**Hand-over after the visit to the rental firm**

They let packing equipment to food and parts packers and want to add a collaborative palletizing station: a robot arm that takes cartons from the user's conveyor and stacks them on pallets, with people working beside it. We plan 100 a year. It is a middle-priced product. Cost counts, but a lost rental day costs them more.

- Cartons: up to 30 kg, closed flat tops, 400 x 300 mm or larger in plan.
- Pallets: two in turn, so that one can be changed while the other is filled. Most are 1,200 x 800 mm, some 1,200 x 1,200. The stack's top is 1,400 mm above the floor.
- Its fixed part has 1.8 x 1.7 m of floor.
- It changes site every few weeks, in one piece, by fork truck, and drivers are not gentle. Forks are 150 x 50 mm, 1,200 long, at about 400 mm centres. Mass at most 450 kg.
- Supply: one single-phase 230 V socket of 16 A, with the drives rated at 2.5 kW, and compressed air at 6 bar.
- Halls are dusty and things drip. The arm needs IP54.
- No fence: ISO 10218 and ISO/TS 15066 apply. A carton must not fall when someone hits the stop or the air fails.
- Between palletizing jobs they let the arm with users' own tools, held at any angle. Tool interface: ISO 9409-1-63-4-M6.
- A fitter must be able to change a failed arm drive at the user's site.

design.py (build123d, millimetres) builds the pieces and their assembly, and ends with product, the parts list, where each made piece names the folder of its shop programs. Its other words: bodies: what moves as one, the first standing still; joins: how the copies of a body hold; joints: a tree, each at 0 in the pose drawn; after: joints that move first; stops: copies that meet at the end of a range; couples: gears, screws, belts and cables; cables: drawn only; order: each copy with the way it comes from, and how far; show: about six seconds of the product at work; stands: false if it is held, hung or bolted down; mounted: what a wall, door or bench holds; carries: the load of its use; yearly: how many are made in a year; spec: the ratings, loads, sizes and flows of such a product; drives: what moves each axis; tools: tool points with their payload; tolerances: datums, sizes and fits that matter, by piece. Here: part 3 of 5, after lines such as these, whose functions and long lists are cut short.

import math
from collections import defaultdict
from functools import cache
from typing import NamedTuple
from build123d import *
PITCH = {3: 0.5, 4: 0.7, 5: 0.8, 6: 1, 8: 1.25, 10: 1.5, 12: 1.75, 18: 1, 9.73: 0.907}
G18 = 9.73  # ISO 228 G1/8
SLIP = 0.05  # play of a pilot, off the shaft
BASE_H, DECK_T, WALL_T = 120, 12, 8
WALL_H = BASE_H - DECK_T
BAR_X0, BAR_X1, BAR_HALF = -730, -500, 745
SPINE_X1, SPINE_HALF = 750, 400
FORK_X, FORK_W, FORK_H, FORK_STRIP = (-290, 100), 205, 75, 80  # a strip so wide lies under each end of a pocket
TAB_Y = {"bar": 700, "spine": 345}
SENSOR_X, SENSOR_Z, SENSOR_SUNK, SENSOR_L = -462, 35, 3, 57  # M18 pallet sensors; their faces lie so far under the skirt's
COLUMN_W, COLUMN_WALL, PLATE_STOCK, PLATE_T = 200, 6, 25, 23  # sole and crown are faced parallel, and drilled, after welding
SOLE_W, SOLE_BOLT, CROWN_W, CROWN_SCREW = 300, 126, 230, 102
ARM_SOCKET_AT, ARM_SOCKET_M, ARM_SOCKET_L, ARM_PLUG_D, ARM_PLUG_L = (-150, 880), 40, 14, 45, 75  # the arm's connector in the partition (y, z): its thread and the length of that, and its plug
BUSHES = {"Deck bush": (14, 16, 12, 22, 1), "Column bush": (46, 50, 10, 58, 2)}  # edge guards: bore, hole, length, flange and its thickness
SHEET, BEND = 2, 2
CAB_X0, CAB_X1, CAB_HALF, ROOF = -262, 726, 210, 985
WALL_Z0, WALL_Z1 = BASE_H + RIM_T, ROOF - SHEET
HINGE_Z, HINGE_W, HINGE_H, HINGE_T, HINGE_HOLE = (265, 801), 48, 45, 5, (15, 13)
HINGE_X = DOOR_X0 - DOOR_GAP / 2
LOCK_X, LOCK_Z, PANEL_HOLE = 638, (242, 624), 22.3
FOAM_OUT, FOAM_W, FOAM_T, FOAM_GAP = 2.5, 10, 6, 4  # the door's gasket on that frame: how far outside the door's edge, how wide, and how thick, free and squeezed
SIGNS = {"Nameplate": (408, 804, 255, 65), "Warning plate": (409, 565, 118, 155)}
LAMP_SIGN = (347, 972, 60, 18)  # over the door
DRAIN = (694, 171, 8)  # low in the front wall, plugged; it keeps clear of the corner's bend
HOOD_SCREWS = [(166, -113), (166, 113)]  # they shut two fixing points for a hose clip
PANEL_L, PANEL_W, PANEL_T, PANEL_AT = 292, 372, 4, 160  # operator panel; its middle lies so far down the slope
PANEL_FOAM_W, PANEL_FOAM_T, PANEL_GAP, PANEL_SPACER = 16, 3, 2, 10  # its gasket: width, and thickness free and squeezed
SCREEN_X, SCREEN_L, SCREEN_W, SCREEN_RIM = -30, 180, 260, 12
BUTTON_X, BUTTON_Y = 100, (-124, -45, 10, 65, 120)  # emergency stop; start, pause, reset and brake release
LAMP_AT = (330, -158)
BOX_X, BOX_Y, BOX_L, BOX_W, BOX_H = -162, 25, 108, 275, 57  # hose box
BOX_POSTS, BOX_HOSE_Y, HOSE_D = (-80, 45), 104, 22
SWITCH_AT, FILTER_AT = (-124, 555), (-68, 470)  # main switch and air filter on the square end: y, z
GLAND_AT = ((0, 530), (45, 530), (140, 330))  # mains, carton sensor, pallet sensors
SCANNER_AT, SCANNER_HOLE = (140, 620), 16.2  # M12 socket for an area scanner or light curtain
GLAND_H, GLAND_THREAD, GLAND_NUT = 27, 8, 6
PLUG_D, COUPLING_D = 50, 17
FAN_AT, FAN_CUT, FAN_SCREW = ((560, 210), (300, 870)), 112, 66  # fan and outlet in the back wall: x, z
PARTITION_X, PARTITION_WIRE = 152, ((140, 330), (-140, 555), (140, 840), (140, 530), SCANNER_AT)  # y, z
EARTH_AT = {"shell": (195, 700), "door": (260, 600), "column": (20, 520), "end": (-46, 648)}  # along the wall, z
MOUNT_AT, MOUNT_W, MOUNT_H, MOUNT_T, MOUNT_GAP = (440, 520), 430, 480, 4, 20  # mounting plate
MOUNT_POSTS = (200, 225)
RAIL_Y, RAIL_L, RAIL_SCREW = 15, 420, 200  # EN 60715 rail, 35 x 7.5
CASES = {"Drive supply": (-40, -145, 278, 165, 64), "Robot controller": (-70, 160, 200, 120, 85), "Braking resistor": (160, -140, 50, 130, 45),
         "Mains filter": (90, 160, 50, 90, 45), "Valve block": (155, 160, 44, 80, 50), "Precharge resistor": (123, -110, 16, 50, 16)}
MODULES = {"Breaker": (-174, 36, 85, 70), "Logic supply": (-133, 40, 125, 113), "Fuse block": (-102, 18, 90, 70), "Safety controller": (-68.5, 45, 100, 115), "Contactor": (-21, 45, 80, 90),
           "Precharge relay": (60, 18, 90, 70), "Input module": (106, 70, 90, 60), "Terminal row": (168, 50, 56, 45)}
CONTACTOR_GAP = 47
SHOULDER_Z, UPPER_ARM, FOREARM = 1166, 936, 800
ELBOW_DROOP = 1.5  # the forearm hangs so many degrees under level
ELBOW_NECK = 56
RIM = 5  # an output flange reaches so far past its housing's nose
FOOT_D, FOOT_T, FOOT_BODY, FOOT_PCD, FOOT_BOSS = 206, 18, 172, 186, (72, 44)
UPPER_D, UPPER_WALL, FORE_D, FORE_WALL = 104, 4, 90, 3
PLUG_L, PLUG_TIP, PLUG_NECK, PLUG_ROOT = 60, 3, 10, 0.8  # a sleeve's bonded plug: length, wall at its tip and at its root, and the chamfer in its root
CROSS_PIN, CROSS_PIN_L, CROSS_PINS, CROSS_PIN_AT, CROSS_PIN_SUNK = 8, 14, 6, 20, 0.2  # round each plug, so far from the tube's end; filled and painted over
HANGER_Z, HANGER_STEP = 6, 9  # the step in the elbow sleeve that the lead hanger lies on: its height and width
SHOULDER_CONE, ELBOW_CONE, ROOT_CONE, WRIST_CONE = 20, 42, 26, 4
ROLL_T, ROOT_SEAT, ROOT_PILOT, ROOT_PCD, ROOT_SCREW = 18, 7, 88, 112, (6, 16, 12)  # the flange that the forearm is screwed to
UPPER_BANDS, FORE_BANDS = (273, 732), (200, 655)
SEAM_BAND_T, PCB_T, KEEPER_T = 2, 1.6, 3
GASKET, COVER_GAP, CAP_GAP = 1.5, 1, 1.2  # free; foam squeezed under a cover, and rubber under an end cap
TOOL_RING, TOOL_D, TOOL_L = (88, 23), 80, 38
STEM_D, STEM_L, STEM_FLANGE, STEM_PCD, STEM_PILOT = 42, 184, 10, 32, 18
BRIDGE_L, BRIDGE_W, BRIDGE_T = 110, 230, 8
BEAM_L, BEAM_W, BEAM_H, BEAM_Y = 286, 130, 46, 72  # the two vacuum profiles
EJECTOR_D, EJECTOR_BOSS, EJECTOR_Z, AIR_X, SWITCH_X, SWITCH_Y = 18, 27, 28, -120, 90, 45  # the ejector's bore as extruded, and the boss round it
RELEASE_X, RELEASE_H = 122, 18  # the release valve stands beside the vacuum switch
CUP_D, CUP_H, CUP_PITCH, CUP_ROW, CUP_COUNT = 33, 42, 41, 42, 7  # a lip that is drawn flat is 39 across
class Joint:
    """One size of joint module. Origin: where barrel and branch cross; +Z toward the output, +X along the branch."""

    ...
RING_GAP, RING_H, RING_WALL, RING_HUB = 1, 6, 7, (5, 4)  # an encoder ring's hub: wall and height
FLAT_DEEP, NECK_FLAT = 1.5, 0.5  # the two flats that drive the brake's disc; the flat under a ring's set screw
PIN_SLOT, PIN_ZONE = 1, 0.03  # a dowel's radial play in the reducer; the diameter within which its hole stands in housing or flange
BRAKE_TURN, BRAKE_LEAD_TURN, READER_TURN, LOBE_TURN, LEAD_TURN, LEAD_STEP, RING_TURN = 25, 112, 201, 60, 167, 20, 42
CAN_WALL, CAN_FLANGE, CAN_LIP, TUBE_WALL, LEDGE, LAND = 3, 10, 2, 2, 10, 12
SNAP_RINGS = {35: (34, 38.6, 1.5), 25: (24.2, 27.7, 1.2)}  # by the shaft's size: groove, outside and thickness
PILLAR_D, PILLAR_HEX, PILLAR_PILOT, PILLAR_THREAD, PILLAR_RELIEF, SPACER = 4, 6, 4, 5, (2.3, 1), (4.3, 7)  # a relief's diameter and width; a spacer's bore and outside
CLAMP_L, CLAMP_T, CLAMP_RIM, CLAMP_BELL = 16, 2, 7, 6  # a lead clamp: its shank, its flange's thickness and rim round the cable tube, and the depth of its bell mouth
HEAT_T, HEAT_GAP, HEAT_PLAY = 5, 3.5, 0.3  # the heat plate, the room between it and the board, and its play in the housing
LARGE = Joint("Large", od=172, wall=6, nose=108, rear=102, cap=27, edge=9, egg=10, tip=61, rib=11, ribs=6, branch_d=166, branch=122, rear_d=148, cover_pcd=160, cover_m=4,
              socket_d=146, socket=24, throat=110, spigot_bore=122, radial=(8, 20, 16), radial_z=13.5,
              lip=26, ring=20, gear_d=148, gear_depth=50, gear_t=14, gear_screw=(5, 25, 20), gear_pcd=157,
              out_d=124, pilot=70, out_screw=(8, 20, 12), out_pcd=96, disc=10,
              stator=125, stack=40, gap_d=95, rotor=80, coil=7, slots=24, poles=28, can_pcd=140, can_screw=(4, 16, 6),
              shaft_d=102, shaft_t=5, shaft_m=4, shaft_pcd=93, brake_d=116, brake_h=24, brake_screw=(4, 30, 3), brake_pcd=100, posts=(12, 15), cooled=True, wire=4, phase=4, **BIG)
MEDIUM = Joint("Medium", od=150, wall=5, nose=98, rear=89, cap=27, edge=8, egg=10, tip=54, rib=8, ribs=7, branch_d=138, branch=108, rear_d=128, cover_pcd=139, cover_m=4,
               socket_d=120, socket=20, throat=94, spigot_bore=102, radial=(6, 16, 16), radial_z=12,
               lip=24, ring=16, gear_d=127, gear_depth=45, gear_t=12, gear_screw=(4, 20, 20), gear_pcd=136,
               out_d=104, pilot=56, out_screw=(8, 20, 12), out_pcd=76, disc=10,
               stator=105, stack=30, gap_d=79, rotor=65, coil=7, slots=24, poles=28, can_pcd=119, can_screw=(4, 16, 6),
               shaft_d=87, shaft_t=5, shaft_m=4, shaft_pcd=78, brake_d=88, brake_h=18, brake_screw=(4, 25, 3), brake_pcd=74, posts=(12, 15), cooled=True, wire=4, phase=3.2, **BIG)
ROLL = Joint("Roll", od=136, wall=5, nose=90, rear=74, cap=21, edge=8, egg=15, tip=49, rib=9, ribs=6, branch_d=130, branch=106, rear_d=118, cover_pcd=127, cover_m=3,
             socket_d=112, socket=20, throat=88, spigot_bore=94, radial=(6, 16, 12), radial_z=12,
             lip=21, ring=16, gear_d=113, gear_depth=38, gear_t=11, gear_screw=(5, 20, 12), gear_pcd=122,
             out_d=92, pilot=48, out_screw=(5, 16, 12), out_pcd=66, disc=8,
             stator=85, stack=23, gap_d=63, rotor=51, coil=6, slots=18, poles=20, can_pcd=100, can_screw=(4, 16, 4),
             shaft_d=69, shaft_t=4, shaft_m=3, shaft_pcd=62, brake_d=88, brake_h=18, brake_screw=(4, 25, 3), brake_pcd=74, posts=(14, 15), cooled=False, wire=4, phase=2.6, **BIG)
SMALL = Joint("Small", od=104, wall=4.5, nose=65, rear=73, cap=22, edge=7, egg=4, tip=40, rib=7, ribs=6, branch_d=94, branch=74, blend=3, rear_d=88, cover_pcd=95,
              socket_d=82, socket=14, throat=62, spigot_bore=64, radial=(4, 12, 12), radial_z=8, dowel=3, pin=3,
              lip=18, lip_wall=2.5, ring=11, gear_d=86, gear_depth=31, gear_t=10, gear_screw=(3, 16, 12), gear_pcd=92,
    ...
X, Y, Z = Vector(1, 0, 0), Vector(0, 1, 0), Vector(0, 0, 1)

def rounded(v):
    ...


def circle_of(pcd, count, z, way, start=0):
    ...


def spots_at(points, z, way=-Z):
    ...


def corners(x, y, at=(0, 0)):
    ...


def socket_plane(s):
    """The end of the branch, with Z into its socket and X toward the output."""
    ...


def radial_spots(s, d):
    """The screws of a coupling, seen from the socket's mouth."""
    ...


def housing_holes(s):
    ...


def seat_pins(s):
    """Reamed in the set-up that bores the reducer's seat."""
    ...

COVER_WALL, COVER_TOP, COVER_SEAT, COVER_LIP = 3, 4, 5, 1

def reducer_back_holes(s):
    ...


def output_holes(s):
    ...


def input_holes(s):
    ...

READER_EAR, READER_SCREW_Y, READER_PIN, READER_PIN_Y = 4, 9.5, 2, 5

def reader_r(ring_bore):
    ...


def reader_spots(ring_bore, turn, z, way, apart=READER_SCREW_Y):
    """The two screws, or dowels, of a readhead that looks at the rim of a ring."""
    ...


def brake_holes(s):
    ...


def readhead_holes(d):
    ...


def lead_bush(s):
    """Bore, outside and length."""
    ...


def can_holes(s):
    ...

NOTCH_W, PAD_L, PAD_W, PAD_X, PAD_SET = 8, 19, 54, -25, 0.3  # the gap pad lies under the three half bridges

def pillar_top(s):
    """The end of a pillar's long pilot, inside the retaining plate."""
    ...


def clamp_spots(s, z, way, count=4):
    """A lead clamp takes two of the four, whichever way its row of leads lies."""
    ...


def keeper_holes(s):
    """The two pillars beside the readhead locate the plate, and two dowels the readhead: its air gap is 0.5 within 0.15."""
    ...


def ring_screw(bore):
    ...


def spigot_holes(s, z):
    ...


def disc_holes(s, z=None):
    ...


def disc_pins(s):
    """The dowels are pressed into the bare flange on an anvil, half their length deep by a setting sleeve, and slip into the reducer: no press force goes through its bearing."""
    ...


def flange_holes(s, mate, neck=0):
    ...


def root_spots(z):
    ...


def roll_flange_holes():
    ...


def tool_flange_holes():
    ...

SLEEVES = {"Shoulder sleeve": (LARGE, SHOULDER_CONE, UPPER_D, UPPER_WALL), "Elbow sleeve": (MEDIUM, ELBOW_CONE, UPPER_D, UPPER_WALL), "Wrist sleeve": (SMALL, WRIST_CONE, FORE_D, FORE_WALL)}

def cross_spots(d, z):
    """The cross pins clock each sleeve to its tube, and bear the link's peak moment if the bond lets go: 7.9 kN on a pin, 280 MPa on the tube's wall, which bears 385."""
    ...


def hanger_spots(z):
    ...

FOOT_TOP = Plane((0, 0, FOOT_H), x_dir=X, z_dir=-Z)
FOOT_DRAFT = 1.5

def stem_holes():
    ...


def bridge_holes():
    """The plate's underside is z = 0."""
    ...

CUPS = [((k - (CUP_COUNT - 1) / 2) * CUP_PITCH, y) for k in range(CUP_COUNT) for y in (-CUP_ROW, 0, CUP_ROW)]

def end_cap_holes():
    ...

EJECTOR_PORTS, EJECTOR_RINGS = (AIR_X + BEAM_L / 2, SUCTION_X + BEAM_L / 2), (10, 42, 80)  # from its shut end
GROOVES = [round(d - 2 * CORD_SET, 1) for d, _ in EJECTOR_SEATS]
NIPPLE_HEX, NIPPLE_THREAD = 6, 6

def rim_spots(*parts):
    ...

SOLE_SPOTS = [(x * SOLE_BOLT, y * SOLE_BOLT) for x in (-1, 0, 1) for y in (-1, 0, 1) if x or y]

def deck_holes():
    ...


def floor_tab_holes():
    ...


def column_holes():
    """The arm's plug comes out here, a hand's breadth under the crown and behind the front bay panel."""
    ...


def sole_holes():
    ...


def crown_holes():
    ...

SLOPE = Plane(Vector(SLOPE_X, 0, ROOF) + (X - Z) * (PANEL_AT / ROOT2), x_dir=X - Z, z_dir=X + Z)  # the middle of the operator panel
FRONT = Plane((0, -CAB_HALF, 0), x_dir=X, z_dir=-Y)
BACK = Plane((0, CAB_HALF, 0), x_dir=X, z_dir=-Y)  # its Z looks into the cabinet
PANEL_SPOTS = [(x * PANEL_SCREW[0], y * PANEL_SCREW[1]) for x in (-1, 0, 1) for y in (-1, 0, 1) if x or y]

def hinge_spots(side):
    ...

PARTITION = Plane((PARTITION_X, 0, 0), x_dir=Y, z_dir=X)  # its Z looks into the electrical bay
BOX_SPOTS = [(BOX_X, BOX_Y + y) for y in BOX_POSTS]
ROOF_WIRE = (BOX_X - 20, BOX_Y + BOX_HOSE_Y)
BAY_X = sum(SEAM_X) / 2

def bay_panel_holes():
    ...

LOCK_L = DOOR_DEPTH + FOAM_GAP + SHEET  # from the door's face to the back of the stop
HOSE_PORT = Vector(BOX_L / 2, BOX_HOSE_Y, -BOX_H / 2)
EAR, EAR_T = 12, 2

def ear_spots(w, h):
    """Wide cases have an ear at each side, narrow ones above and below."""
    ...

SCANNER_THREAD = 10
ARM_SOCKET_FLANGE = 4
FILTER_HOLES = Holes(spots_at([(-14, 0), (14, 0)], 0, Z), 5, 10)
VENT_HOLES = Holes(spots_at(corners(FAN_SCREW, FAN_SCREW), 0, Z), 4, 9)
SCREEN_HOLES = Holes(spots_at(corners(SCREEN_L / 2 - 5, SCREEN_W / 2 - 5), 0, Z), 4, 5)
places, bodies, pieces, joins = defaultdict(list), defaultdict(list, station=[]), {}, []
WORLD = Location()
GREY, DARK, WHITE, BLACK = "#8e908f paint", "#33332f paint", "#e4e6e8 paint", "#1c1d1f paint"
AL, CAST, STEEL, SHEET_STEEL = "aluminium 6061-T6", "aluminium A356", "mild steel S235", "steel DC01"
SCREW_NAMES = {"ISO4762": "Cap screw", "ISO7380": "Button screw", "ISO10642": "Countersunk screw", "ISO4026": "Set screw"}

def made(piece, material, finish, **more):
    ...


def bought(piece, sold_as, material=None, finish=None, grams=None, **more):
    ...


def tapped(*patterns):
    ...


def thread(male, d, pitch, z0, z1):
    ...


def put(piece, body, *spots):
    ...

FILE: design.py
def join(kind, first, *others):
    joins.extend([first[0], name, kind] for names in others for name in names)


def point(frame, p):
    return Plane(frame).from_local_coords(Vector(p))


def heading(frame, way):
    return point(frame, way) - frame.position


def facing(origin, x_dir, z_dir):
    return Plane(origin, x_dir=x_dir, z_dir=z_dir).location


def step(copies, frame=None, way=Z, travel=0):
    return {"put": copies, "from": rounded(heading(frame, way)), "travel": travel} if travel else {"put": copies}


def group(name, steps, frame=None, way=Z, travel=0):
    return [{"group": name, "steps": steps}, step(["@" + name], frame, way, travel)]


def fitted(piece, body, frame, spots, lift, travel):
    """Copies that stand on the mouths of holes, so far out of them, with Z outward; those that come the same way go in one step."""
    ways = defaultdict(list)
    for p, way in spots:
        ways[tuple(rounded(-way))] += put(piece, body, frame * Plane(p - way * lift, z_dir=-way).location)
    return [step(copies, frame, way, travel) for way, copies in ways.items()]


def screws(standard, d, length, body, frame, spots, lift=0, sunk=16):
    """All screws of arm, head and hinges go in with threadlocker, as do the pallet sensors."""
    piece = bought(f"{SCREW_NAMES[standard]} M{d}x{length}", f"{standard} M{d}x{length}")
    return fitted(piece, body, frame, spots, lift, length + sunk * (standard == "ISO4762") + 4)


def nuts(body, frame, spots, lift=0, d=5):
    return fitted(bought(f"Nut M{d}", f"ISO4032 M{d}"), body, frame, spots, lift, 14)


def clinch_nuts(holder, frame, spots):
    steps = fitted(bought("Clinch nut M5", "CLINCH M5"), "station", frame, flipped(spots), SHEET, 5)
    join("press", holder, steps[0]["put"])
    return steps


def dowels(holes, body, frame, holder):
    """Pressed to the floor of its hole, each stands out by a little more than its diameter."""
    d, length = holes.d, {2: 6, 3: 8, 5: 12, 6: 14, 8: 20}[holes.d]
    steps = fitted(bought(f"Dowel {d}x{length}", f"ISO2338 {d}x{length}"), body, frame, holes.spots, -holes.depth, length)
    join("press", holder, steps[0]["put"])
    return steps


def edge_guard(name, body, frame, spots, holder):
    bore, hole, length, flange, _ = BUSHES[name]
    steps = fitted(bought(name, f"flanged plain bush {bore} x {hole} x {length}, flange {flange}, plastic", "acetal", "grey plastic", round(hole * length / 170, 1)), body, frame, spots, 0, length + 2)
    join("glue", holder, steps[0]["put"])
    return steps


def earth_stud(body, holder, frame):
    stud = put(bought("Earth stud", "earthing weld stud M6 x 12 with wide flange", "mild steel", "copper", 3, threads=thread(True, 6, 1, 0.8, 12)), body, frame)
    washer = put(bought("Toothed washer", "toothed lock washer DIN 6797 A 6.4", "spring steel", "zinc steel", 0.3), body, frame * Pos(0, 0, 0.8))
    nut = put(bought("Nut M6", "ISO4032 M6"), body, frame * Pos(0, 0, 1.5))
    join("weld", holder, stud)  # stud weld
    return [step(stud, frame, Z, 5)], [step(washer, frame, Z, 14), step(nut, frame, Z, 14)]


def flipped(spots):
    return [(p, -way) for p, way in spots]


# Base and column
deck = put(made("Deck", STEEL, BLACK), "station", Pos(0, 0, WALL_H))
skirts = put(made("Skirt", STEEL, BLACK), "station", *[facing((0, y, 0), X, -Y) for y in (WALL_T - SPINE_HALF, SPINE_HALF)])
bar_ends = put(made("Crossbar end", STEEL, BLACK), "station", *[facing((0, y, 0), X, -Y) for y in (WALL_T - BAR_HALF, BAR_HALF)])
web_x = {"Fork wall": [x for x0 in FORK_X for x in (x0 - WALL_T, x0 + FORK_W)], "Spine end": [SPINE_X1 - WALL_T], "Crossbar face": [BAR_X0], "Crossbar back": [BAR_X1 - WALL_T]}
webs = {name: put(made(name, STEEL, BLACK), "station", *[facing((x, 0, 0), Y, X) for x in xs]) for name, xs in web_x.items()}
across, bar_walls = webs["Fork wall"] + webs["Spine end"], webs["Crossbar face"] + webs["Crossbar back"]
join("weld", deck, skirts, bar_ends, across, bar_walls)  # MAG fillets
for skirt, bar_end in zip(skirts, bar_ends):
    join("weld", [skirt], across, webs["Crossbar back"])
    join("weld", [bar_end], bar_walls)
fork_strips = []
for k, x in enumerate(FORK_X):
    for y in (-SPINE_HALF, SPINE_HALF - FORK_STRIP):
        fork_strips += put(made("Fork strip", STEEL, BLACK), "station", Pos(x, y, 0))
        join("weld", fork_strips[-1:], webs["Fork wall"][2 * k:2 * k + 2])
sole = put(made("Column sole", STEEL, BLACK), "station", Pos(0, 0, BASE_H))
column = put(made("Column", STEEL, BLACK), "station", Pos(0, 0, BASE_H + PLATE_T))
CROWN = Pos(0, 0, WALL_Z1 - PLATE_T)
crown = put(made("Column crown", STEEL, BLACK), "station", CROWN)
join("weld", column, sole, crown)  # MAG fillets
order = group("base", [step(deck), *[step(copies, WORLD, -Z, 120) for copies in (across + bar_walls, skirts + bar_ends, fork_strips)]])
order += edge_guard("Deck bush", "station", Pos(0, 0, WALL_H), deck_holes()[2].spots, deck)
tabs = []
for frame in [*[facing((BAR_X0, side * TAB_Y["bar"], 0), -X, Z) for side in (-1, 1)], *[facing((SPINE_X1, side * TAB_Y["spine"], 0), X, Z) for side in (-1, 1)]]:
    tabs += put(made("Floor tab", STEEL, BLACK), "station", frame)
    order += [step(tabs[-1:], frame, X, 20), *screws("ISO4762", 8, 16, "station", frame, floor_tab_holes()[0].spots)]
for side in (-1, 1):
    frame = facing((SENSOR_X, side * (SPINE_HALF - SENSOR_SUNK), SENSOR_Z), X, Y * side)
    piece = bought("Pallet sensor", "diffuse photoelectric sensor M18 x 1, 24 V 0.5 W", "brass", "nickel", 60, threads=thread(True, 18, 1, 0, 10 - SENSOR_L))
    order += [step(put(piece, "station", frame), frame, -Z, 10)]  # screwed in from inside
COLUMN_STUD = facing((EARTH_AT["column"][0], -COLUMN_W / 2, EARTH_AT["column"][1]), X, -Y)
stud, stud_nut = earth_stud("station", column, COLUMN_STUD)
steps = [step(sole), step(column, WORLD, Z, 20), step(crown, WORLD, Z, 20), *stud, *stud_nut, *edge_guard("Column bush", "station", Pos(0, 0, BASE_H + PLATE_T), column_holes()[0].spots, column)]
order += group("column", steps, WORLD, Z, 30)
for x, y in SOLE_SPOTS:  # down past the crown
    order += [{"put": put(bought("Washer M12", "ISO7089 M12"), "station", Pos(x, y, BASE_H + PLATE_T)), "path": [[0, 0, 10], [x / 6, y / 6, 0], [0, 0, ROOF]]}]
order += screws("ISO4762", 12, 40, "station", Pos(0, 0, BASE_H), sole_holes()[0].spots, 2.5)


def operator(piece, sold_as, finish, grams, frame, panel, block="Contact block"):
    """A control for a hole of 22, and its block behind a panel of that thickness."""
    head = put(bought(piece, sold_as, "PA6", finish, grams, threads=thread(True, 22, 1.5, -2, -16)), "station", frame)
    sold = {"Contact block": "contact and lamp block 24 V with fixing nut, 22 mm", "Switch block": "load switch block 2 poles 230 V 25 A with fixing nut, 22 mm"}[block]
    back = put(bought(block, sold, "PA6", "grey plastic", 40, threads=thread(False, 22, 1.5, 0, -15)), "station", frame * Pos(0, 0, -panel))
    return [step(head, frame, Z, 20), step(back, frame, -Z, 18)]


def gland(size, frame):
    sold_as = {20: "cable gland M20 x 1.5, cable 7 to 13 mm, with lock nut", 32: f"conduit gland M32 x 1.5, conduit {HOSE_D} mm, with lock nut"}[size]
    body = put(bought(f"Gland M{size}", sold_as, "PA6", "black plastic", size * 0.7, threads=thread(True, size, 1.5, 0, -GLAND_THREAD)), "station", frame)
    nut = put(bought(f"Gland nut M{size}", sold_as, "PA6", "black plastic", size * 0.15, threads=thread(False, size, 1.5, 0, GLAND_NUT)), "station", frame * Pos(0, 0, -SHEET - GLAND_NUT))
    return [step(body, frame, Z, 12), step(nut, frame, -Z, 10)]


def grommets(holder, frames):
    copies = put(bought("Grommet", "push-in rubber membrane grommet with a lead-in cone, bore 22, for a hole of 30 in sheet of 2", "rubber EPDM", "black rubber", 4), "station", *frames)
    join("snap", holder, copies)
    return [step(copies, frames[0], Z, 8)]


# Electrical bay
shell = put(made("Shell", SHEET_STEEL, WHITE), "station", WORLD)
hood = put(made("Hood", SHEET_STEEL, WHITE), "station", WORLD)
shell_rim = put(made("Shell rim", STEEL, WHITE), "station", Pos(0, 0, BASE_H))
partition = put(made("Partition", SHEET_STEEL, WHITE), "station", WORLD)
STOP = FRONT.location * Pos(0, 0, -LOCK_L)
door_stop = put(made("Door stop", SHEET_STEEL, WHITE), "station", STOP)
join("weld", shell, hood, shell_rim, partition, door_stop)  # TIG, stitched; seam sealer shuts the seams between the stitches
join("weld", partition, hood, shell_rim)
stud, stud_nut = earth_stud("station", shell, BACK.location * Pos(*EARTH_AT["shell"], SHEET))
steps = [step(shell), *stud, step(door_stop, WORLD, Y, 30), step(shell_rim, WORLD, -Z, 10), step(partition, WORLD, -X, 20), *group("hood", [step(hood), *clinch_nuts(hood, SLOPE.location, spots_at(PANEL_SPOTS, 0)), *clinch_nuts(hood, WORLD, spots_at(HOOD_SCREWS, ROOF))], WORLD, Z, 20), *stud_nut]
lamp_sign = put(made("Lamp plate", "aluminium 5052-H32", "#d6d3a4 paint"), "station", FRONT.location * Pos(*LAMP_SIGN[:2]))
join("glue", shell, lamp_sign)
steps += [step(lamp_sign, WORLD, -Y, 5), *screws("ISO7380", 5, 8, "station", WORLD, spots_at(HOOD_SCREWS, ROOF))]
door_gasket = put(bought("Door gasket", f"self-adhesive closed-cell foam strip {FOAM_W} x {FOAM_T}, 2.4 m", "EPDM foam", "black rubber", 20), "station", STOP * Pos(0, 0, SHEET))
join("glue", door_stop, door_gasket)
drain_plug = put(bought("Drain plug", f"push-in rubber blanking plug for a hole of {DRAIN[2]} in sheet of {SHEET}", "rubber EPDM", "black rubber", 0.4), "station", FRONT.location * Pos(*DRAIN[:2]))
join("snap", shell, drain_plug)
steps += [step(door_gasket, WORLD, -Y, 30), step(drain_plug, WORLD, -Y, 8)] + grommets(partition, [PARTITION.location * Pos(*p, SHEET) for p in PARTITION_WIRE])
ARM_SOCKET, ARM_CONNECTOR = facing((PARTITION_X, *ARM_SOCKET_AT), -Y, -X), f"keyed round connector M{ARM_SOCKET_M} x 1.5, 2 poles 48 V 70 A and 7 poles 2 A"
sold_as = f"{ARM_CONNECTOR}: panel socket with lock nut"
threads = thread(True, ARM_SOCKET_M, 1.5, 0, -ARM_SOCKET_L) + thread(True, ARM_SOCKET_M, 1.5, ARM_SOCKET_FLANGE, ARM_SOCKET_FLANGE + ARM_SOCKET_L)
nut = put(bought("Arm socket nut", sold_as, "brass", "nickel", 24, threads=thread(False, ARM_SOCKET_M, 1.5, 0, GLAND_NUT)), "station", ARM_SOCKET * Pos(0, 0, -SHEET - GLAND_NUT))
steps += [step(put(bought("Arm socket", sold_as, "zinc", "nickel", 130, threads=threads), "station", ARM_SOCKET), ARM_SOCKET, Z, ARM_SOCKET_L + 4),
          {"put": nut, "path": [[110, 0, 0], [0, -120, 0]]}]  # through the door's opening
for (x, z), piece, sold_as, grams in zip(FAN_AT, ("Filter fan", "Outlet filter"), ("filter fan 150, 24 V 5 W", "outlet filter 150"), (450, 150)):
    frame = facing((x, CAB_HALF, z), -X, Y)
    steps += [step(put(bought(piece, sold_as, "ABS", "light grey plastic", grams, threads=tapped(VENT_HOLES)), "station", frame), frame, Z, 55), *screws("ISO7380", 4, 10, "station", frame, VENT_HOLES.spots, SHEET)]
MOUNT = BACK.location * Pos(*MOUNT_AT, SHEET + MOUNT_GAP)
spacer = bought("Plate spacer", "hexagon spacer M6 x 20, tapped through", "steel", "zinc steel", 9, threads=thread(False, 6, 1, 0, MOUNT_GAP))
steps += [step(put(spacer, "station", *[MOUNT * Pos(x, y, -MOUNT_GAP) for x, y in corners(*MOUNT_POSTS)]), MOUNT, Z, 10)]
steps += screws("ISO7380", 6, 10, "station", MOUNT, spots_at(corners(*MOUNT_POSTS), -MOUNT_GAP, Z), SHEET)
LAMP = Pos(*LAMP_AT, ROOF)
steps += operator("Signal lamp", "three-colour dome lamp with buzzer 24 V 1 W, 22 mm", "white plastic", 30, LAMP, SHEET)
PANEL, PANEL_TOP = (SLOPE.location * Pos(0, 0, z) for z in (PANEL_GAP, PANEL_GAP + PANEL_T))
SCREEN = PANEL_TOP * Pos(SCREEN_X, 0)

screen = put(bought("Screen", "touch screen 10 inch with brass inserts M4, 24 V 12 W", "PC-ABS", "#10161c plastic", 1200, threads=tapped(SCREEN_HOLES)), "station", SCREEN)
panel = [step(put(made("Operator panel", "aluminium 5052-H32", BLACK), "station", PANEL)), step(screen, PANEL, Z, 45), *screws("ISO7380", 4, 8, "station", SCREEN, SCREEN_HOLES.spots, PANEL_T)]
CONTROLS = [("Emergency stop", "emergency stop button 22 mm, low head of 36, twist release, 2 NC 24 V", "#a01820 plastic"), ("Start button", "push button 22 mm, green, 1 NO 24 V", "green plastic"),
            ("Pause button", "push button 22 mm, yellow, 1 NO 24 V", "yellow plastic"), ("Reset button", "push button 22 mm, blue, 1 NO 24 V", "blue plastic"),
            ("Brake release button", "push button 22 mm, black, hold to run, 2 NO 24 V", "black plastic")]
for y, control in zip(BUTTON_Y, CONTROLS):
    panel += operator(*control, 20, PANEL_TOP * Pos(BUTTON_X, y), PANEL_T)
bay = steps

DEVICES = {"Drive supply": ("enclosed power supply 230 V to 48 V 2500 W, with fan and fuse", "aluminium", "aluminium", 4000), "Robot controller": ("robot controller with CAN and Ethernet, 24 V 40 W", "aluminium", "black paint", 1900),
           "Braking resistor": ("braking resistor with chopper 48 V 300 W, with thermostat and thermal fuse", "aluminium", "aluminium", 600), "Mains filter": ("mains filter 230 V 16 A", "steel", "zinc steel", 350),
           "Valve block": ("solenoid valve block 3/2, two outlets, bistable, with supply pressure switch, 24 V 3 W", "aluminium", "aluminium", 350), "Breaker": ("circuit breaker (fuse) 2 poles 230 V 16 A", "PA6", "white plastic", 240),
           "Logic supply": ("rail power supply 230 V to 24 V 120 W", "aluminium", "aluminium", 600), "Fuse block": ("fuse block 48 V, two fuses of 2 A", "PA6", "grey plastic", 60),
           "Safety controller": ("two-channel safety controller 24 V 8 W, PL d, with safe motion monitoring on two CAN ports, 8 safe inputs, 3 coil outputs, 4 relay outputs 48 V 2 A with off delay", "PA6", "yellow plastic", 350),
           "Precharge relay": ("relay with force-guided contacts 48 V 6 A, coil 24 V 1 W", "PA6", "grey plastic", 90), "Precharge resistor": ("wirewound resistor in an aluminium case, 10 ohms, 48 V 50 W", "aluminium", "aluminium", 35),
           "Contactor": ("contactor 48 V 60 A with mirror contact, coil 24 V 4 W", "PA6", "dark grey plastic", 450), "Input module": ("input and output module 32 + 32, 24 V 4 W", "PA6", "grey plastic", 250),
           "Terminal row": ("terminal blocks 16 and 1.5 mm2 with earth terminal", "PA6", "grey plastic", 150)}
FACE = MOUNT * Pos(0, 0, MOUNT_T)
rail = put(bought("Rail", f"mounting rail EN 60715, 35 x 7.5 x {RAIL_L}", "steel", "zinc steel", 147), "station", FACE * Pos(0, RAIL_Y))
steps = [step(put(made("Mounting plate", STEEL, "zinc steel"), "station", MOUNT)), step(rail, FACE, Z, 10), *screws("ISO7380", 4, 6, "station", FACE, spots_at([(side * RAIL_SCREW, RAIL_Y) for side in (-1, 1)], 1))]
for name, (x, *_) in MODULES.items():
    for k in range(2 if name == "Contactor" else 1):
        device = put(bought(name, DEVICES[name][0] + ", with rail clip", *DEVICES[name][1:]), "station", FACE * Pos(x + k * CONTACTOR_GAP, RAIL_Y))
        join("clamp", rail, device)
        steps += [step(device, FACE, X, MOUNT_W / 2 - x + 40)]  # slid on from the rail's end
for name, (x, y, w, h, _) in CASES.items():
    steps += [step(put(bought(name, *DEVICES[name]), "station", FACE * Pos(x, y)), FACE, Z, 130), *screws("ISO7380", 4, 6, "station", FACE * Pos(x, y), spots_at(ear_spots(w, h), EAR_T))]
bay += group("mounting plate", steps, FACE, Z, 380) + screws("ISO7380", 6, 12, "station", FACE, spots_at(corners(*MOUNT_POSTS), 0))
spacer = bought("Panel spacer", f"spacer 5.3 x {PANEL_SPACER} x {PANEL_GAP}", "brass", "nickel", 1)
bay += [step(put(made("Panel gasket", "foam", "black rubber"), "station", SLOPE.location), PANEL, Z, 10), *fitted(spacer, "station", SLOPE.location, spots_at(PANEL_SPOTS, 0), 0, 6)]
bay += group("operator panel", panel, PANEL, Z, 60) + screws("ISO7380", 5, 12, "station", PANEL_TOP, spots_at(PANEL_SPOTS, 0))

# Door
DOOR = FRONT.location
door = put(made("Door", SHEET_STEEL, WHITE), "door", DOOR)
stud, stud_nut = earth_stud("door", door, DOOR * facing((*EARTH_AT["door"], -SHEET), X, -Z))
steps, locks, tongues = [step(door), *stud, *stud_nut], {}, []
for name, (x, z, *_) in SIGNS.items():
    sign = put(made(name, "aluminium 5052-H32", "white paint"), "door", DOOR * Pos(x, z))
    join("glue", door, sign)
    steps += [step(sign, DOOR, Z, 5)]
for name, z in zip(("lower lock", "upper lock"), LOCK_Z):
    frame, sold_as = DOOR * Pos(LOCK_X, z), "quarter-turn cabinet lock 22 mm, with friction O-ring"
    barrel = put(bought("Lock barrel", sold_as, "zinc", "chrome", 25, threads=thread(True, 22, 1.5, -1, 1 - LOCK_L)), "door", frame)
    insert = put(bought("Lock insert", sold_as, "zinc", "chrome", 18), name, frame)
    nut = put(bought("Lock nut", sold_as, "steel", "zinc steel", 7, threads=thread(False, 22, 1.5, 0, 4)), "door", frame * Pos(0, 0, -SHEET - 4))
    tongue = put(bought("Lock tongue", sold_as, "steel", "zinc steel", 22), name, frame)
    steps += [step(barrel + insert, DOOR, Z, 25), step(nut, DOOR, -Z, 22)]
    tongues += tongue
    locks[name] = {"name": name, "type": "hinge", "on": "door", "moves": name, "at": rounded(frame.position), "axis": [0, -1, 0], "range": [0, 90], "holds_by": insert + barrel}
sold_as = "cabinet hinge 45 x 48, die-cast zinc, 180 degrees"
wall_leaves = put(bought("Hinge wall leaf", sold_as, "zinc", "#85867f paint", 40), "station", *[DOOR * Pos(HINGE_X, z) for z in HINGE_Z])
door_leaves = put(bought("Hinge door leaf", sold_as, "zinc", "#85867f paint", 35), "door", *[DOOR * Pos(HINGE_X, z) for z in HINGE_Z])
steps += [step([a, b], DOOR, Z, 10) for a, b in zip(wall_leaves, door_leaves)]
steps += screws("ISO10642", 5, 12, "door", DOOR, spots_at(hinge_spots(1), HINGE_T)) + nuts("door", DOOR, spots_at(hinge_spots(1), -SHEET, Z))
bay += group("door", steps, DOOR, Z, 40) + screws("ISO10642", 5, 12, "station", DOOR, spots_at(hinge_spots(-1), HINGE_T)) + nuts("station", DOOR, spots_at(hinge_spots(-1), -SHEET, Z))
bay += [{"put": [tongue], "path": [[0, 12, 0], [0, 0, -z]]} for tongue, z in zip(tongues[::-1], LOCK_Z[::-1])]
order += group("electrical bay", bay, WORLD, X, 60) + screws("ISO7380", 5, 12, "station", WORLD, spots_at(rim_spots("shell"), WALL_Z0))


# Column bay
def on_end(y, z):
    return facing((CAB_X0, y, z), -Y, -X)


end_cover = put(made("End cover", SHEET_STEEL, WHITE), "station", WORLD)
end_rim = put(made("End rim", STEEL, WHITE), "station", Pos(0, 0, BASE_H))
bay_roof = put(made("Bay roof", SHEET_STEEL, WHITE), "station", Pos(0, 0, WALL_Z1))
join("weld", end_cover, end_rim, bay_roof)  # TIG, stitched
END_STUD = facing((CAB_X0 + SHEET, *EARTH_AT["end"]), Y, X)
stud, stud_nut = earth_stud("station", end_cover, END_STUD)
steps = [step(end_cover), *stud, step(end_rim, WORLD, -Z, 10), step(bay_roof, WORLD, Z, 10), *stud_nut, *grommets(bay_roof, [Pos(*ROOF_WIRE, ROOF)])]
steps += operator("Main switch", "rotary main switch handle, lockable, 22 mm", "black plastic", 40, on_end(*SWITCH_AT), SHEET, "Switch block")
for spot in GLAND_AT:
    steps += gland(20, on_end(*spot))
SCANNER, sold_as = on_end(*SCANNER_AT), "panel socket M12, 8 poles, 24 V, thread M16 x 1.5, with lock nut"
steps += [step(put(bought("Scanner socket", sold_as, "brass", "nickel", 22, threads=thread(True, 16, 1.5, 0, -SCANNER_THREAD)), "station", SCANNER), SCANNER, Z, 14),
          step(put(bought("Scanner socket nut", sold_as, "brass", "nickel", 3, threads=thread(False, 16, 1.5, 0, 3)), "station", SCANNER * Pos(0, 0, -SHEET - 3)), SCANNER, -Z, 10)]
FILTER = on_end(*FILTER_AT)
steps += [step(put(bought("Air filter", "filter regulator G1/4, 10 bar, with push-in ports", "aluminium", "#77766c paint", 320, threads=tapped(FILTER_HOLES)), "station", FILTER), FILTER, Z, 10)]
steps += screws("ISO7380", 5, 10, "station", FILTER, FILTER_HOLES.spots, SHEET)
spacer = bought("Box spacer", "hexagon spacer M5 x 55, tapped at both ends", "aluminium", "aluminium", 7, threads=thread(False, 5, 0.8, 0, 12) + thread(False, 5, 0.8, BOX_H - SHEET, BOX_H - SHEET - 12))
steps += [step(put(spacer, "station", *[Pos(x, y, ROOF) for x, y in BOX_SPOTS]), WORLD, Z, 10), *screws("ISO7380", 5, 10, "station", WORLD, spots_at(BOX_SPOTS, WALL_Z1, Z))]
order += group("column bay", steps, WORLD, Z, 900) + screws("ISO7380", 5, 12, "station", WORLD, spots_at(rim_spots("end"), WALL_Z0))
order += screws("ISO7380", 5, 10, "station", WORLD, spots_at(corners(CROWN_SCREW, CROWN_SCREW), ROOF))
ARM_PLUG = ARM_SOCKET * Pos(0, 0, ARM_SOCKET_FLANGE)
arm_plug = put(bought("Arm plug", f"{ARM_CONNECTOR}: plug with cord grip", "zinc", "nickel", 220, threads=thread(False, ARM_SOCKET_M, 1.5, 0, ARM_SOCKET_L)), "station", ARM_PLUG)
bay_panels = [{"put": arm_plug, "path": [[-60, 0, 0], [0, -120, 0]]}]  # they go on once the first joint stands and is plugged in
for turn in (0, 180):
    frame = Pos(BAY_X, 0) * Rot(0, 0, turn)
    low, high = bay_panel_holes()
    bay_panel = put(made("Bay panel", SHEET_STEEL, WHITE), "station", frame)
    bay_panels += group(f"bay panel {turn // 180 + 1}", [step(bay_panel), *clinch_nuts(bay_panel, frame, high.spots)], frame, -Y, 60)
    bay_panels += screws("ISO7380", 5, 12, "station", frame, low.spots) + screws("ISO7380", 5, 8, "station", frame, high.spots, SHEET)
BOX = Pos(BOX_X, BOX_Y, ROOF + BOX_H)
HOSE_GLAND = BOX * facing(HOSE_PORT, Y, X)
hose_box = group("hose box", [step(put(made("Hose box", SHEET_STEEL, BLACK), "station", BOX)), *gland(32, HOSE_GLAND)], WORLD, Z, 60)
hose_box += screws("ISO7380", 5, 10, "station", WORLD, spots_at(BOX_SPOTS, ROOF + BOX_H))

# ---- The arm. Each frame lies where a housing's barrel and branch cross
UPPER_Y = -LARGE.branch - LARGE.out
FORE_Y = UPPER_Y + MEDIUM.out + ELBOW_NECK + ROLL.branch
TOOL_Y = FORE_Y - SMALL.out - SMALL.branch
FORE = Pos(0, 0, SHOULDER_Z + UPPER_ARM) * Rot(0, -ELBOW_DROOP, 0)
FOOT = Pos(0, 0, WALL_Z1)
HEAD = FORE * Pos(-FOREARM, TOOL_Y, -SMALL.nose - TOOL_L - STEM_L - BRIDGE_T)


class Drive(NamedTuple):
    name: str
    size: Joint
    frame: Location
    case: str  # the link that carries the housing
    driven: str  # the link on the reducer's output
    ratio: int
    gear: tuple  # torques of the reducer: nominal (10,000 hours at 2,000 rpm), the most that it may carry on average, and peak
    limits: tuple


# The ranges are those of the bare arm. With the outside hose on, the controller keeps J1 within 150 degrees each way (the pallets' rear rows take +126 and -144) and J6 within 180
DRIVES = [Drive("J1", LARGE, facing((0, 0, SHOULDER_Z), -Y, -Z), "shoulder", "station", 160, (523, 819, 1147), (-360, 360)),
          Drive("J2", LARGE, facing((0, UPPER_Y, SHOULDER_Z), Z, Y), "upper arm", "shoulder", 160, (523, 819, 1147), (-125, 125)),
          Drive("J3", MEDIUM, facing((0, UPPER_Y, SHOULDER_Z + UPPER_ARM), -Z, Y), "upper arm", "elbow", 160, (382, 586, 841), (-70 + ELBOW_DROOP, 250 + ELBOW_DROOP)),
          Drive("J4", ROLL, FORE * facing((0, FORE_Y, 0), -Y, -X), "elbow", "forearm", 100, (178, 281, 433), (-180, 180)),
          Drive("J5", SMALL, FORE * facing((-FOREARM, FORE_Y, 0), X, -Y), "forearm", "wrist", 100, (87, 140, 204), (-360, 360)),
          Drive("J6", SMALL, FORE * facing((-FOREARM, TOOL_Y, 0), Y, -Z), "wrist", "head", 100, (87, 140, 204), (-360, 360))]
J1, J2, J3, J4, J5, J6 = DRIVES
EFFICIENCY = 0.65
# Reducer size and grams of its parts; motor torque, peak, rpm, amperes and grams of its parts; the brake's name, torque and grams
RATINGS = {LARGE: ((45, 4300, 1700, 700), (8.1, 12, 3200, (47, 70), 1025, 560, 640), ("Large", 10, 1150, 180)),
           MEDIUM: ((40, 3000, 1200, 500), (4.8, 8.2, 3200, (28, 48), 557, 300, 350), ("Medium", 5, 480, 110)),
           ROLL: ((32, 2100, 800, 300), (2.4, 6.7, 3200, (14, 38), 291, 170, 191), ("Medium", 5, 480, 110)),
           SMALL: ((25, 850, 330, 140), (1, 2.8, 3100, (6, 16), 136, 75, 100), ("Small", 2, 220, 50))}
socket_of = {d.name: d.frame * socket_plane(d.size).location for d in DRIVES} | {"foot": FOOT * FOOT_TOP.location}
# Where each output flange lies on its reducer
OUTPUTS = {"J1": socket_of["foot"] * Pos(0, 0, -RIM), "J2": socket_of["J1"] * Pos(0, 0, -RIM), "J3": socket_of["J4"] * Pos(0, 0, -RIM - ELBOW_NECK),
           "J4": J4.frame * Pos(0, 0, ROLL.nose), "J5": socket_of["J6"] * Pos(0, 0, -RIM), "J6": J6.frame * Pos(0, 0, SMALL.nose)}
FLANGES = {"J1": ("Large output flange", GREY), "J2": ("Large output flange", GREY), "J3": ("Elbow flange", GREY), "J4": ("Roll flange", GREY), "J5": ("Small output flange", GREY), "J6": ("Tool flange", "aluminium")}
joints, couples, drives, covers, flange_of = [], [], [], [], {}


def pinned(face, register, pins):
    """Dowel holes are placed from the face that they start in, and from the register that centres the two pieces."""
    return {"datums": [rounded(face), rounded(register)], "features": [{"at": rounded(p + way * 2), "d": pins.d, "size": "H7", "position": PIN_ZONE} for p, way in pins.spots]}


tolerances = {f"{s.name} housing": pinned(Vector(s.lip_d / 2 - 1, 0, s.seat), Vector(s.gear_d / 2, 0, s.seat - 2), seat_pins(s)) for s in RATINGS}
tolerances |= {FLANGES[d.name][0]: pinned(Vector(d.size.out_d / 2 - 1, 0, 0), Vector((d.size.pilot - SLIP) / 2, 0, -2), disc_pins(d.size)) for d in DRIVES}


def bearing(sizes, frame, inside, outside):
    number = {35: 6807, 25: 6805, 17: 6803}[sizes[0]]
    sold = (f"BEARING {number}",) if number != 6807 else ("ball bearing 6807 2RS, 35 x 47 x 7", "bearing steel", "bright steel")
    return put(bought(f"Bearing {number} inner ring", *sold, grams=10 * (number == 6807)), inside, frame), put(bought(f"Bearing {number} outer ring", *sold, grams=19 * (number == 6807)), outside, frame)


def row_of(d):
    """Which way the row of three leads lies in a joint's cable tube: across their way to the board's outlets."""
    return heading(d.frame, Y if d.size.cooled else X)


def clamp_frames(d):
    """On the output flange and on the retaining plate, with Y along the row of leads."""
    s, out = d.size, OUTPUTS[d.name]
    ends = ((out, s.disc, Z), (d.frame, s.keeper - KEEPER_T, -Z))
    return [max((frame * facing(Z * z, x_dir, way) for x_dir in (X, Y, -X, -Y)), key=lambda f: heading(f, Y).dot(row_of(d))) for frame, z, way in ends]


def lead_clamp(s, body, frame, screw_l=6):
    """It goes on once the leads are threaded, and comes off to let their plugs through."""
    piece = made({ROLL: "Roll", SMALL: "Wrist"}.get(s, "Arm") + " lead clamp", "PA12", "grey plastic")
    return [step(put(piece, body, frame, frame * Rot(0, 0, 180)), frame, Z, CLAMP_L + 2), *screws("ISO7380", 3, screw_l, body, frame, clamp_spots(s, CLAMP_T, -Z, 2))]


def spacers(length, body, frame, spots):
    return fitted(bought(f"Board spacer {length:g}", f"spacer {SPACER[0]} x {SPACER[1]} x {length:g}", "brass", "nickel", round(0.2 * length, 1)), body, frame, spots, 0, 35)


def module(d):
    """Places one joint module, and gives the steps that build it on the bench."""
    s, f, n, spin = d.size, d.frame, d.size.name, d.name + " rotor"
    (gear_size, *gear_g), (torque, peak, rpm, amps, *motor_g), (brake_name, hold, *brake_g) = RATINGS[s]
    at, out, family = lambda z: f * Pos(0, 0, z), OUTPUTS[d.name], "Wrist" if s is SMALL else "Arm"
    gear = f"{n} reducer"
    sold_as = f"strain wave reducer, slim hollow high-torque unit {gear_size} with crossed roller bearing, {d.ratio} to 1, nominal {d.gear[0]} N m, average up to {d.gear[1]} N m, peak {d.gear[2]} N m"
    case = put(bought(f"{gear} housing", sold_as, "alloy steel", "grey steel", gear_g[0], threads=tapped(reducer_back_holes(s))), d.case, at(s.seat))
    output = put(bought(f"{gear} output", sold_as, "bearing steel", "bright steel", gear_g[1], threads=tapped(output_holes(s))), d.driven, out * Pos(0, 0, -s.lip))
    wave = put(bought(f"{gear} wave generator", sold_as, "alloy steel", "bright steel", gear_g[2], threads=tapped(input_holes(s))), spin, at(s.seat))
    sold_as = f"frameless torque motor {s.stator} x {s.stack}, bore {s.rotor}, fast winding, 48 V {amps[0]} A, {torque} N m, peak {peak} N m at {amps[1]} A, {rpm} rpm" + ", with thermistor" * ("winding" in s.sockets)
    stator = put(bought(f"{n} stator", sold_as, "laminated silicon steel", "steel", motor_g[0]), d.case, at(s.stack_low))
    windings = put(bought(f"{n} windings", sold_as, "copper, potted", "copper", motor_g[1]), d.case, at(s.stack_low))
    rotor = put(bought(f"{n} rotor", sold_as, "steel ring with neodymium magnets", "nickel", motor_g[2]), spin, at(s.stack_low))
    sold_as = f"spring-applied hollow-shaft brake {hold} N m, 48 V {hold + 4} W, bore {s.stem} with two flats"
    brake = put(bought(f"{brake_name} brake", sold_as, "steel", "blackened steel", brake_g[0], threads=tapped(brake_holes(s))), d.case, at(s.can_end))
    disc = put(bought(f"{brake_name} brake disc", sold_as, "steel", "bright steel", brake_g[1]), spin, at(s.can_end))
    shaft, can = put(made(f"{n} rotor shaft", "steel C45", "blackened steel"), spin, f), put(made(f"{n} motor can", AL, "aluminium"), d.case, f)
    rear_in, rear_out = bearing(s.bearing, at(s.bearing_low), spin, d.case)
    sold_as = f"narrow snap ring for a shaft of {s.stem}, groove {SNAP_RINGS[s.stem][0]}, {SNAP_RINGS[s.stem][2]} thick"
    snap_ring = put(bought(f"{family} snap ring", sold_as, "spring steel", "blackened steel", round(s.stem ** 2 / 430, 1), flexible=True), spin, at(s.bearing_low))
    tube_in, tube_out = bearing(s.tube_bearing, at(s.tube_seat), d.driven, spin)
    slow_at = at(s.keeper + 1) * Rot(0, 0, RING_TURN)
    fast = put(bought(f"{family} motor encoder ring", f"magnetic encoder ring, incremental, bore {s.ring_seat}", "steel", "blackened steel", s.stem + 5, threads=tapped(ring_screw(s.ring_seat))), spin, at(s.shaft_end))
    slow = put(bought(f"{family} output encoder ring", f"magnetic encoder ring, absolute 19 bit, bore {s.neck}", "steel", "blackened steel", s.tube + 5, threads=tapped(ring_screw(s.neck))), d.driven, slow_at)
    fast_head = put(bought("Incremental readhead", "magnetic encoder readhead, incremental, 3.3 V 0.2 W", "zinc", "zinc", 12), d.case, f * Rot(0, 0, READER_TURN) * facing((reader_r(s.ring_seat), 0, s.brake_end), X, -Z))
    slow_head = put(bought("Absolute readhead", "magnetic encoder readhead, absolute, with non-volatile turn counter, 3.3 V 0.3 W", "zinc", "zinc", 9, threads=tapped(readhead_holes(3))), d.case, f * Rot(0, 0, LOBE_TURN) * Pos(reader_r(s.neck), 0, s.keeper))
    housing = put(made(f"{n} housing", CAST, GREY), d.case, f)
    seal = put(bought(f"{n} lip seal", f"axial lip seal {s.lip_d:g}", "rubber NBR", "black rubber", round(s.lip_d / 18)), d.case, at(s.nose))
    flange = flange_of[d.name] = put(made(FLANGES[d.name][0], AL, FLANGES[d.name][1]), d.driven, out)
    tube = put(made(f"{n} cable tube", STEEL, "blackened steel"), d.driven, f * Rot(0, 0, RING_TURN))
    board = put(made(f"{family} drive board", "FR4", "green"), d.case, f * facing((0, 0, s.board), X, -Z))
    keeper = put(made(f"{family} retaining plate", STEEL, "blackened steel"), d.case, at(s.keeper - KEEPER_T))
    bush = fitted(bought(f"{family} lead bush", f"silicone cable bush {lead_bush(s)[1]:g} x {lead_bush(s)[2]:g}", "silicone rubber", "black rubber", 0.1), d.case, f, can_holes(s)[2].spots, -lead_bush(s)[2], 6)
    join("glue", can, stator, *[b["put"] for b in bush])  # epoxy
    join("glue", shaft, rotor)
    join("glue", tube, flange)
    join("press", shaft, rear_in, tube_out)
    join("press", housing, seal)
    cap = lambda screw, body, frame, spots, lift=0: screws("ISO4762", *screw[:2], body, frame, spots, lift)
    on_pillars = lambda z: circle_of(s.post_pcd, 3, z, Z)
    ends = [t for z, way in ((-PILLAR_PILOT, -1), (pillar_top(s), 1)) for t in thread(True, 3, PITCH[3], z + way * PILLAR_RELIEF[1], z + way * PILLAR_THREAD)]
    pillar = made(f"{'Arm' if s.cooled else n} pillar", "free-cutting steel 11SMnPb30", "blackened steel", threads=ends)
    drive = [step(case + output + wave), *group(f"{d.name} shaft", [step(shaft), step(tube_in + tube_out, f, Z, 75)], f, -Z, 10),
             *cap((s.shaft_m, s.shaft_t + 6 + s.shaft_t % 2), spin, at(s.seat), input_holes(s).spots, s.shaft_t), step(rotor, f, -Z, 110),
             *group(f"{d.name} stator", [step(can), *bush, step(stator + windings, f, Z, 75)], f, -Z, 130), *cap(s.can_screw, d.case, at(s.seat), reducer_back_holes(s).spots, CAN_FLANGE),
             step(rear_in + rear_out, f, -Z, 50), step(snap_ring, f, -Z, 45), step(brake + disc, f, -Z, 45), *cap(s.brake_screw, d.case, f, can_holes(s)[1].spots, s.brake_h),
             step(fast, f, -Z, 10), *screws("ISO4026", 3, RING_HUB[0], spin, at(s.shaft_end), ring_screw(s.ring_seat).spots, -NECK_FLAT),
             *fitted(pillar, d.case, f, on_pillars(s.brake_end), 0, 12), step(fast_head, f, -Z, 50), *cap((3, 10), d.case, f, reader_spots(s.ring_seat, READER_TURN, s.brake_end, Z), READER_EAR)]
    pin = [] if d is J6 else dowels((roll_flange_holes() if d is J4 else flange_holes(s, ROLL, ELBOW_NECK) if d is J3 else flange_holes(s, s))[2], d.driven, out, flange)
    cooling = []
    if s.cooled:
        plate = put(made(f"{n} heat plate", "aluminium 5052-H32", "aluminium"), d.case, at(s.plate - HEAT_T))
        pad = put(bought("Gap pad", f"thermal gap pad {PAD_L} x {PAD_W}, soft silicone, insulating, 5 W/mK, tacky", "silicone rubber", "grey rubber", 10), d.case, f * Pos(PAD_X, 0, s.board - PAD_SET))
        join("glue", plate, pad)
        cooling = group(f"{d.name} heat plate", [step(plate), step(pad, f, -Z, 6)], f, -Z, 35) + spacers(HEAT_GAP, d.case, f, on_pillars(s.plate - HEAT_T))
    steps = [step(housing), *dowels(seat_pins(s), d.case, f, housing), *group(f"{d.name} drive", drive, f, Z, 210), *cap(s.gear_screw, d.case, f, housing_holes(s)[0].spots, s.gear_t), step(seal, f, Z, 8),
             *group(f"{d.name} flange", [step(flange), *dowels(disc_pins(s)._replace(depth=s.pin + 1), d.driven, out, flange), *pin, step(tube, f, -Z, 15)], f, Z, 240), *cap(s.out_screw, d.driven, out, disc_holes(s).spots), *cooling,
             step(board, f, -Z, 40), *spacers(s.posts[1], d.case, f, on_pillars(s.board - PCB_T)),
             step(slow, f, -Z, 20), *screws("ISO4026", 3, RING_HUB[0], d.driven, slow_at, ring_screw(s.neck).spots, -NECK_FLAT),
             *group(f"{d.name} retaining plate", [step(keeper), *dowels(keeper_holes(s)[0], d.case, at(s.keeper - KEEPER_T), keeper), step(slow_head, f, Z, 10),
                                                  *screws("ISO7380", 3, 6, d.case, f, reader_spots(s.neck, LOBE_TURN, s.keeper, Z), KEEPER_T)], f, -Z, 25),
             *nuts(d.case, f, on_pillars(s.keeper), KEEPER_T, 3)]
    if d is not J6:  # no lead runs on through the last joint
        front, rear = clamp_frames(d)
        steps += lead_clamp(s, d.driven, front) + lead_clamp(s, d.case, rear, CLAMP_T + KEEPER_T)  # the rear screws end flush with the plate, behind which the encoder ring turns
    lid = f * facing((0, 0, -s.rear - COVER_GAP), X, -Z)
    covers.extend([step(put(made(f"{n} cover gasket", "foam", "black rubber"), d.case, at(-s.rear - GASKET)), f, -Z, 20), step(put(made(f"{n} cover", "PA12", "#999b99 paint"), d.case, lid), f, -Z, 25),
                   *screws("ISO4762", s.cover_m, 12 if s.cover_m == 4 else 10, d.case, f, housing_holes(s)[1].spots, COVER_GAP + COVER_SEAT, s.cap)])
    inner, outer = (d.driven, d.case) if d in (J1, J2) else (d.case, d.driven)
    axis = {"at": rounded(f.position), "axis": rounded(Z if d is J1 else heading(f, Z))}
    joints.extend([{"name": d.name, "type": "hinge", "on": inner, "moves": outer, **axis, "range": list(d.limits)}, {"name": spin, "type": "hinge", "on": d.case, "moves": spin, **axis}])
    couples.append({"follows": spin, "drive": d.name, "ratio": d.ratio if d in (J1, J2) else -d.ratio, "between": wave + output, "unit": True})
    drives.append({"joint": d.name, "by": stator + rotor, "rated": min(round(torque * d.ratio * EFFICIENCY), d.gear[1]), "peak": min(round(peak * d.ratio * EFFICIENCY), d.gear[2]), "speed": rpm * 6 // d.ratio, "brake": True})
    return steps


def coupling(s, body, socket):
    """The radial screws that hold a spigot in its socket, and the band over them."""
    band = put(made(f"{s.name} seam band", "rubber NBR", "#858786 rubber"), body, socket)
    return screws("ISO10642", *s.radial[:2], body, socket, radial_spots(s, s.band_d), -0.3) + [{"put": band, "in_place": "threaded"}]  # a closed ring: it waits stretched over the branch, and is slid into its rebate


def cross_pins(holder, body, frame, d, z):
    steps = fitted(bought(f"Cross pin {CROSS_PIN}x{CROSS_PIN_L}", f"ISO2338 {CROSS_PIN}x{CROSS_PIN_L}", finish=DARK), body, frame, cross_spots(d, z), -CROSS_PIN_L - CROSS_PIN_SUNK, CROSS_PIN_L + 2)
    join("press", holder, *[pins["put"] for pins in steps])
    return steps


def sleeve_in(name, tube, body, socket):
    """Plug and bore are degreased, grit blasted and primed with silane, and bonded in a jig with toughened two-part epoxy (25 MPa in shear, 10 at 80 C); the cross pins go in wet."""
    (s, cone, d, _), cuff = SLEEVES[name], put(made(name, AL, DARK), body, socket)
    join("glue", tube, cuff)
    return [step(cuff, socket, Z, PLUG_L + 5), *cross_pins(cuff, body, socket, d, -cone - CROSS_PIN_AT), *dowels(spigot_holes(s, 0)[1], body, socket, cuff)]


foot = put(made("Foot", CAST, GREY), "station", FOOT)
rating_plate = put(made("Rating plate", "aluminium 5052-H32", "aluminium"), "station", FOOT * Pos(0, -FOOT_D / 2 - 1, 1) * Rot(90 - FOOT_DRAFT, 0, 0) * Pos(0, FOOT_BOSS[1] / 2))
join("glue", foot, rating_plate)
order += dowels(crown_holes()[1], "station", CROWN, crown) + [step(foot, WORLD, Z, 15), step(rating_plate, WORLD, -Y, 5)] + screws("ISO4762", 10, 30, "station", FOOT, circle_of(FOOT_PCD, 6, FOOT_T - 2, -Z))
order += group("J1 module", module(J1), WORLD, Z, 35) + coupling(LARGE, "station", socket_of["foot"]) + bay_panels + hose_box
order += group("J2 module", module(J2), WORLD, -Y, 35) + coupling(LARGE, "shoulder", socket_of["J1"])
upper_tube = put(made("Upper arm tube", AL, DARK), "upper arm", facing((0, UPPER_Y, SHOULDER_Z + LARGE.branch + SHOULDER_CONE), Y, Z))
steps = [step(upper_tube), *sleeve_in("Shoulder sleeve", upper_tube, "upper arm", socket_of["J2"]), *sleeve_in("Elbow sleeve", upper_tube, "upper arm", socket_of["J3"])]

HANGER = socket_of["J3"] * Pos(0, 0, HANGER_Z)
steps += [step(put(made("Lead hanger", STEEL, "blackened steel"), "upper arm", HANGER), HANGER, Z, 25), *screws("ISO7380", 3, 8, "upper arm", HANGER, hanger_spots(KEEPER_T)),
          *lead_clamp(MEDIUM, "upper arm", HANGER * Pos(0, 0, KEEPER_T))]
order += group("upper arm tube", steps, WORLD, Z, 35) + coupling(LARGE, "upper arm", socket_of["J2"])
order += group("J3 module", module(J3), WORLD, Z, 30) + coupling(MEDIUM, "upper arm", socket_of["J3"])
order += group("J4 module", module(J4), WORLD, Y, 30) + coupling(ROLL, "elbow", socket_of["J4"])
ROOT = OUTPUTS["J4"] * Pos(0, 0, ROLL_T)
fore_tube, root = put(made("Forearm tube", AL, DARK), "forearm", ROOT * Pos(0, 0, ROOT_CONE)), put(made("Forearm root", AL, DARK), "forearm", ROOT)
join("glue", fore_tube, root)
steps = [step(fore_tube), step(root, ROOT, -Z, PLUG_L + 5), *cross_pins(root, "forearm", ROOT, FORE_D, ROOT_CONE + CROSS_PIN_AT), *sleeve_in("Wrist sleeve", fore_tube, "forearm", socket_of["J5"])]
order += group("forearm tube", steps, FORE, -X, 15)
order += screws("ISO4762", *ROOT_SCREW[:2], "forearm", ROOT, root_spots(ROOT_SEAT))
order += group("J5 module", module(J5), FORE, -X, 25) + coupling(SMALL, "forearm", socket_of["J5"])
order += group("J6 module", module(J6), FORE, -Y, 25) + coupling(SMALL, "wrist", socket_of["J6"]) + covers

# Vacuum head
STEM = OUTPUTS["J6"] * Pos(0, 0, TOOL_L)
stem = put(made("Stem", AL, "aluminium"), "head", STEM)
order += dowels(tool_flange_holes()[2], "head", OUTPUTS["J6"], flange_of["J6"]) + [step(stem, STEM, Z, 12)] + screws("ISO4762", 6, 20, "head", STEM, flipped(stem_holes()[0].spots), STEM_FLANGE)
order += [step(put(made("Bridge", AL, "aluminium"), "head", HEAD), HEAD, -Z, 10)] + screws("ISO10642", 5, 16, "head", HEAD, bridge_holes()[1].spots, -0.2)
BEAMS = [HEAD * Pos(0, side * BEAM_Y, -BEAM_H) for side in (-1, 1)]
ELBOWS = [frame * Pos(AIR_X, 0, BEAM_H) * Rot(0, 0, turn) for frame, turn in zip(BEAMS, (70, 0))]
for k, frame in enumerate(BEAMS):
    beam = put(made("Vacuum profile", "aluminium 6063-T6", "aluminium"), "head", frame)
    sold_as, bore = "multi-stage vacuum ejector cartridge, stepped 21, 20 and 19, with non-return valve, O-rings and silencer, 6 bar, air 105 l/min, suction 360 l/min", frame * facing((-BEAM_L / 2, 0, EJECTOR_Z), Z, X)
    ejector = put(bought("Ejector", sold_as, "acetal", "grey plastic", 65), "head", bore)
    for groove, z in zip(GROOVES, EJECTOR_RINGS):
        ejector += put(bought(f"Ejector O-ring {groove:g}", sold_as, "rubber NBR", "black rubber", 0.2), "head", bore * Pos(0, 0, z))
    steps = [step(beam), step(ejector, frame, -X, BEAM_L + 5)]
    for side in (-1, 1):
        end = frame * facing((side * BEAM_L / 2, 0, BEAM_H / 2), Y * side, X * side)
        steps += [step(put(made("End gasket", "rubber EPDM", "black rubber"), "head", end), end, Z, 5), step(put(made("End cap", AL, "black anodised aluminium"), "head", end * Pos(0, 0, CAP_GAP)), end, Z, 5)]
        steps += screws("ISO10642", 4, 16, "head", end * Pos(0, 0, CAP_GAP), end_cap_holes()[0].spots, -0.2)
    sold_as, spots = f"short bellows suction cup {CUP_D} x {CUP_H}, 2.5 folds, silicone, G1/8 male with flow valve, 28 N", [frame * Pos(*p) for p in CUPS]
    nipples = put(bought("Cup nipple", sold_as, "aluminium", "black anodised aluminium", 4, threads=thread(True, G18, PITCH[G18], 0, NIPPLE_THREAD)), "head", *spots)
    cups = put(bought("Cup", sold_as, "silicone rubber", "#17467a rubber", 9), "head", *spots)
    port = thread(True, G18, PITCH[G18], 0, -NIPPLE_THREAD)
    fittings = put(bought("Air fitting", "push-in pneumatic fitting G1/8, 8 mm tube, swivel elbow, 10 bar", "brass", "nickel", 14, threads=port), "head", ELBOWS[k])
    fittings += put(bought("Release valve", "solenoid vent valve 2/2 for vacuum, G1/8, shut at rest, 24 V 2 W", "brass", "black plastic", 40, threads=port), "head", frame * Pos(RELEASE_X, SWITCH_Y, BEAM_H))
    fittings += put(bought("Vacuum switch", "vacuum switch G1/8, 24 V 0.5 W", "brass", "black plastic", 15, threads=port), "head", frame * Pos(SWITCH_X, SWITCH_Y, BEAM_H))
    order += group(f"vacuum profile {k + 1}", steps + [step(nipples, frame, -Z, 10), step(cups, frame, -Z, 10), step(fittings, frame, Z, 10)], HEAD, -Z, 30)
order += screws("ISO4762", 6, 16, "head", HEAD, bridge_holes()[0].spots)

# Hose bands
HOLDERS = [("Upper arm", UPPER_D, upper_tube, Pos(0, UPPER_Y, SHOULDER_Z + z)) for z in UPPER_BANDS] + [("Forearm", FORE_D, fore_tube, FORE * facing((-x, FORE_Y, 0), Z, -X)) for x in FORE_BANDS]
for link, size, tube, frame in HOLDERS:
    sold_as = f"worm-drive band clamp {size} with conduit holder {HOSE_D}"
    band = put(bought(f"{link} band", sold_as, "stainless steel", "stainless steel", 60, flexible=True), link.lower(), frame)
    join("clamp", tube, band)
    order += [{"put": band, "in_place": "opened"}, step(put(bought(f"{link} hose holder", sold_as, "PA6", "black plastic", 14), link.lower(), frame), frame, X, 10)]


# The mains plug and the air plug lie on the deck, behind the cabinet
PLUG = facing((-120, 315, BASE_H + PLUG_D / 2), Y, X)
plug = put(bought("Mains plug", "plug IEC 60309, 2 poles and earth, 230 V 16 A", "PA6", "blue plastic", 130), "station", PLUG)
AIR_PLUG = facing((-60, 375, BASE_H + COUPLING_D / 2), Y, X)
air_plug = put(bought("Air coupling", "quick coupling plug 7.2 for a tube of 10, 10 bar", "brass", "nickel", 30), "station", AIR_PLUG)
join("rests", plug, deck)
join("rests", air_plug, deck)
CARTON_PLUG = facing((-407, 40, 337), Y, (-0.4, 0, -1))
carton_plug = put(bought("Carton sensor plug", "plug for the conveyor's carton sensor, 4 poles, 24 V", "PA6", "white plastic", 25), "station", CARTON_PLUG)
order += [step(plug + air_plug, WORLD, Z, 30), step(carton_plug, CARTON_PLUG, Z, 10)]

# ---- Cables. A lead of several cores is drawn as one, without its keyed plug or ring terminal
BEND_RADIUS = 3.6  # in diameters
RED, BLUE, EARTH, PALE, JET = "red plastic", "blue plastic", "green plastic", "#d8d6cc plastic", "black rubber"


def by(body, frame, *points):
    return [(body, point(frame, p)) for p in points]
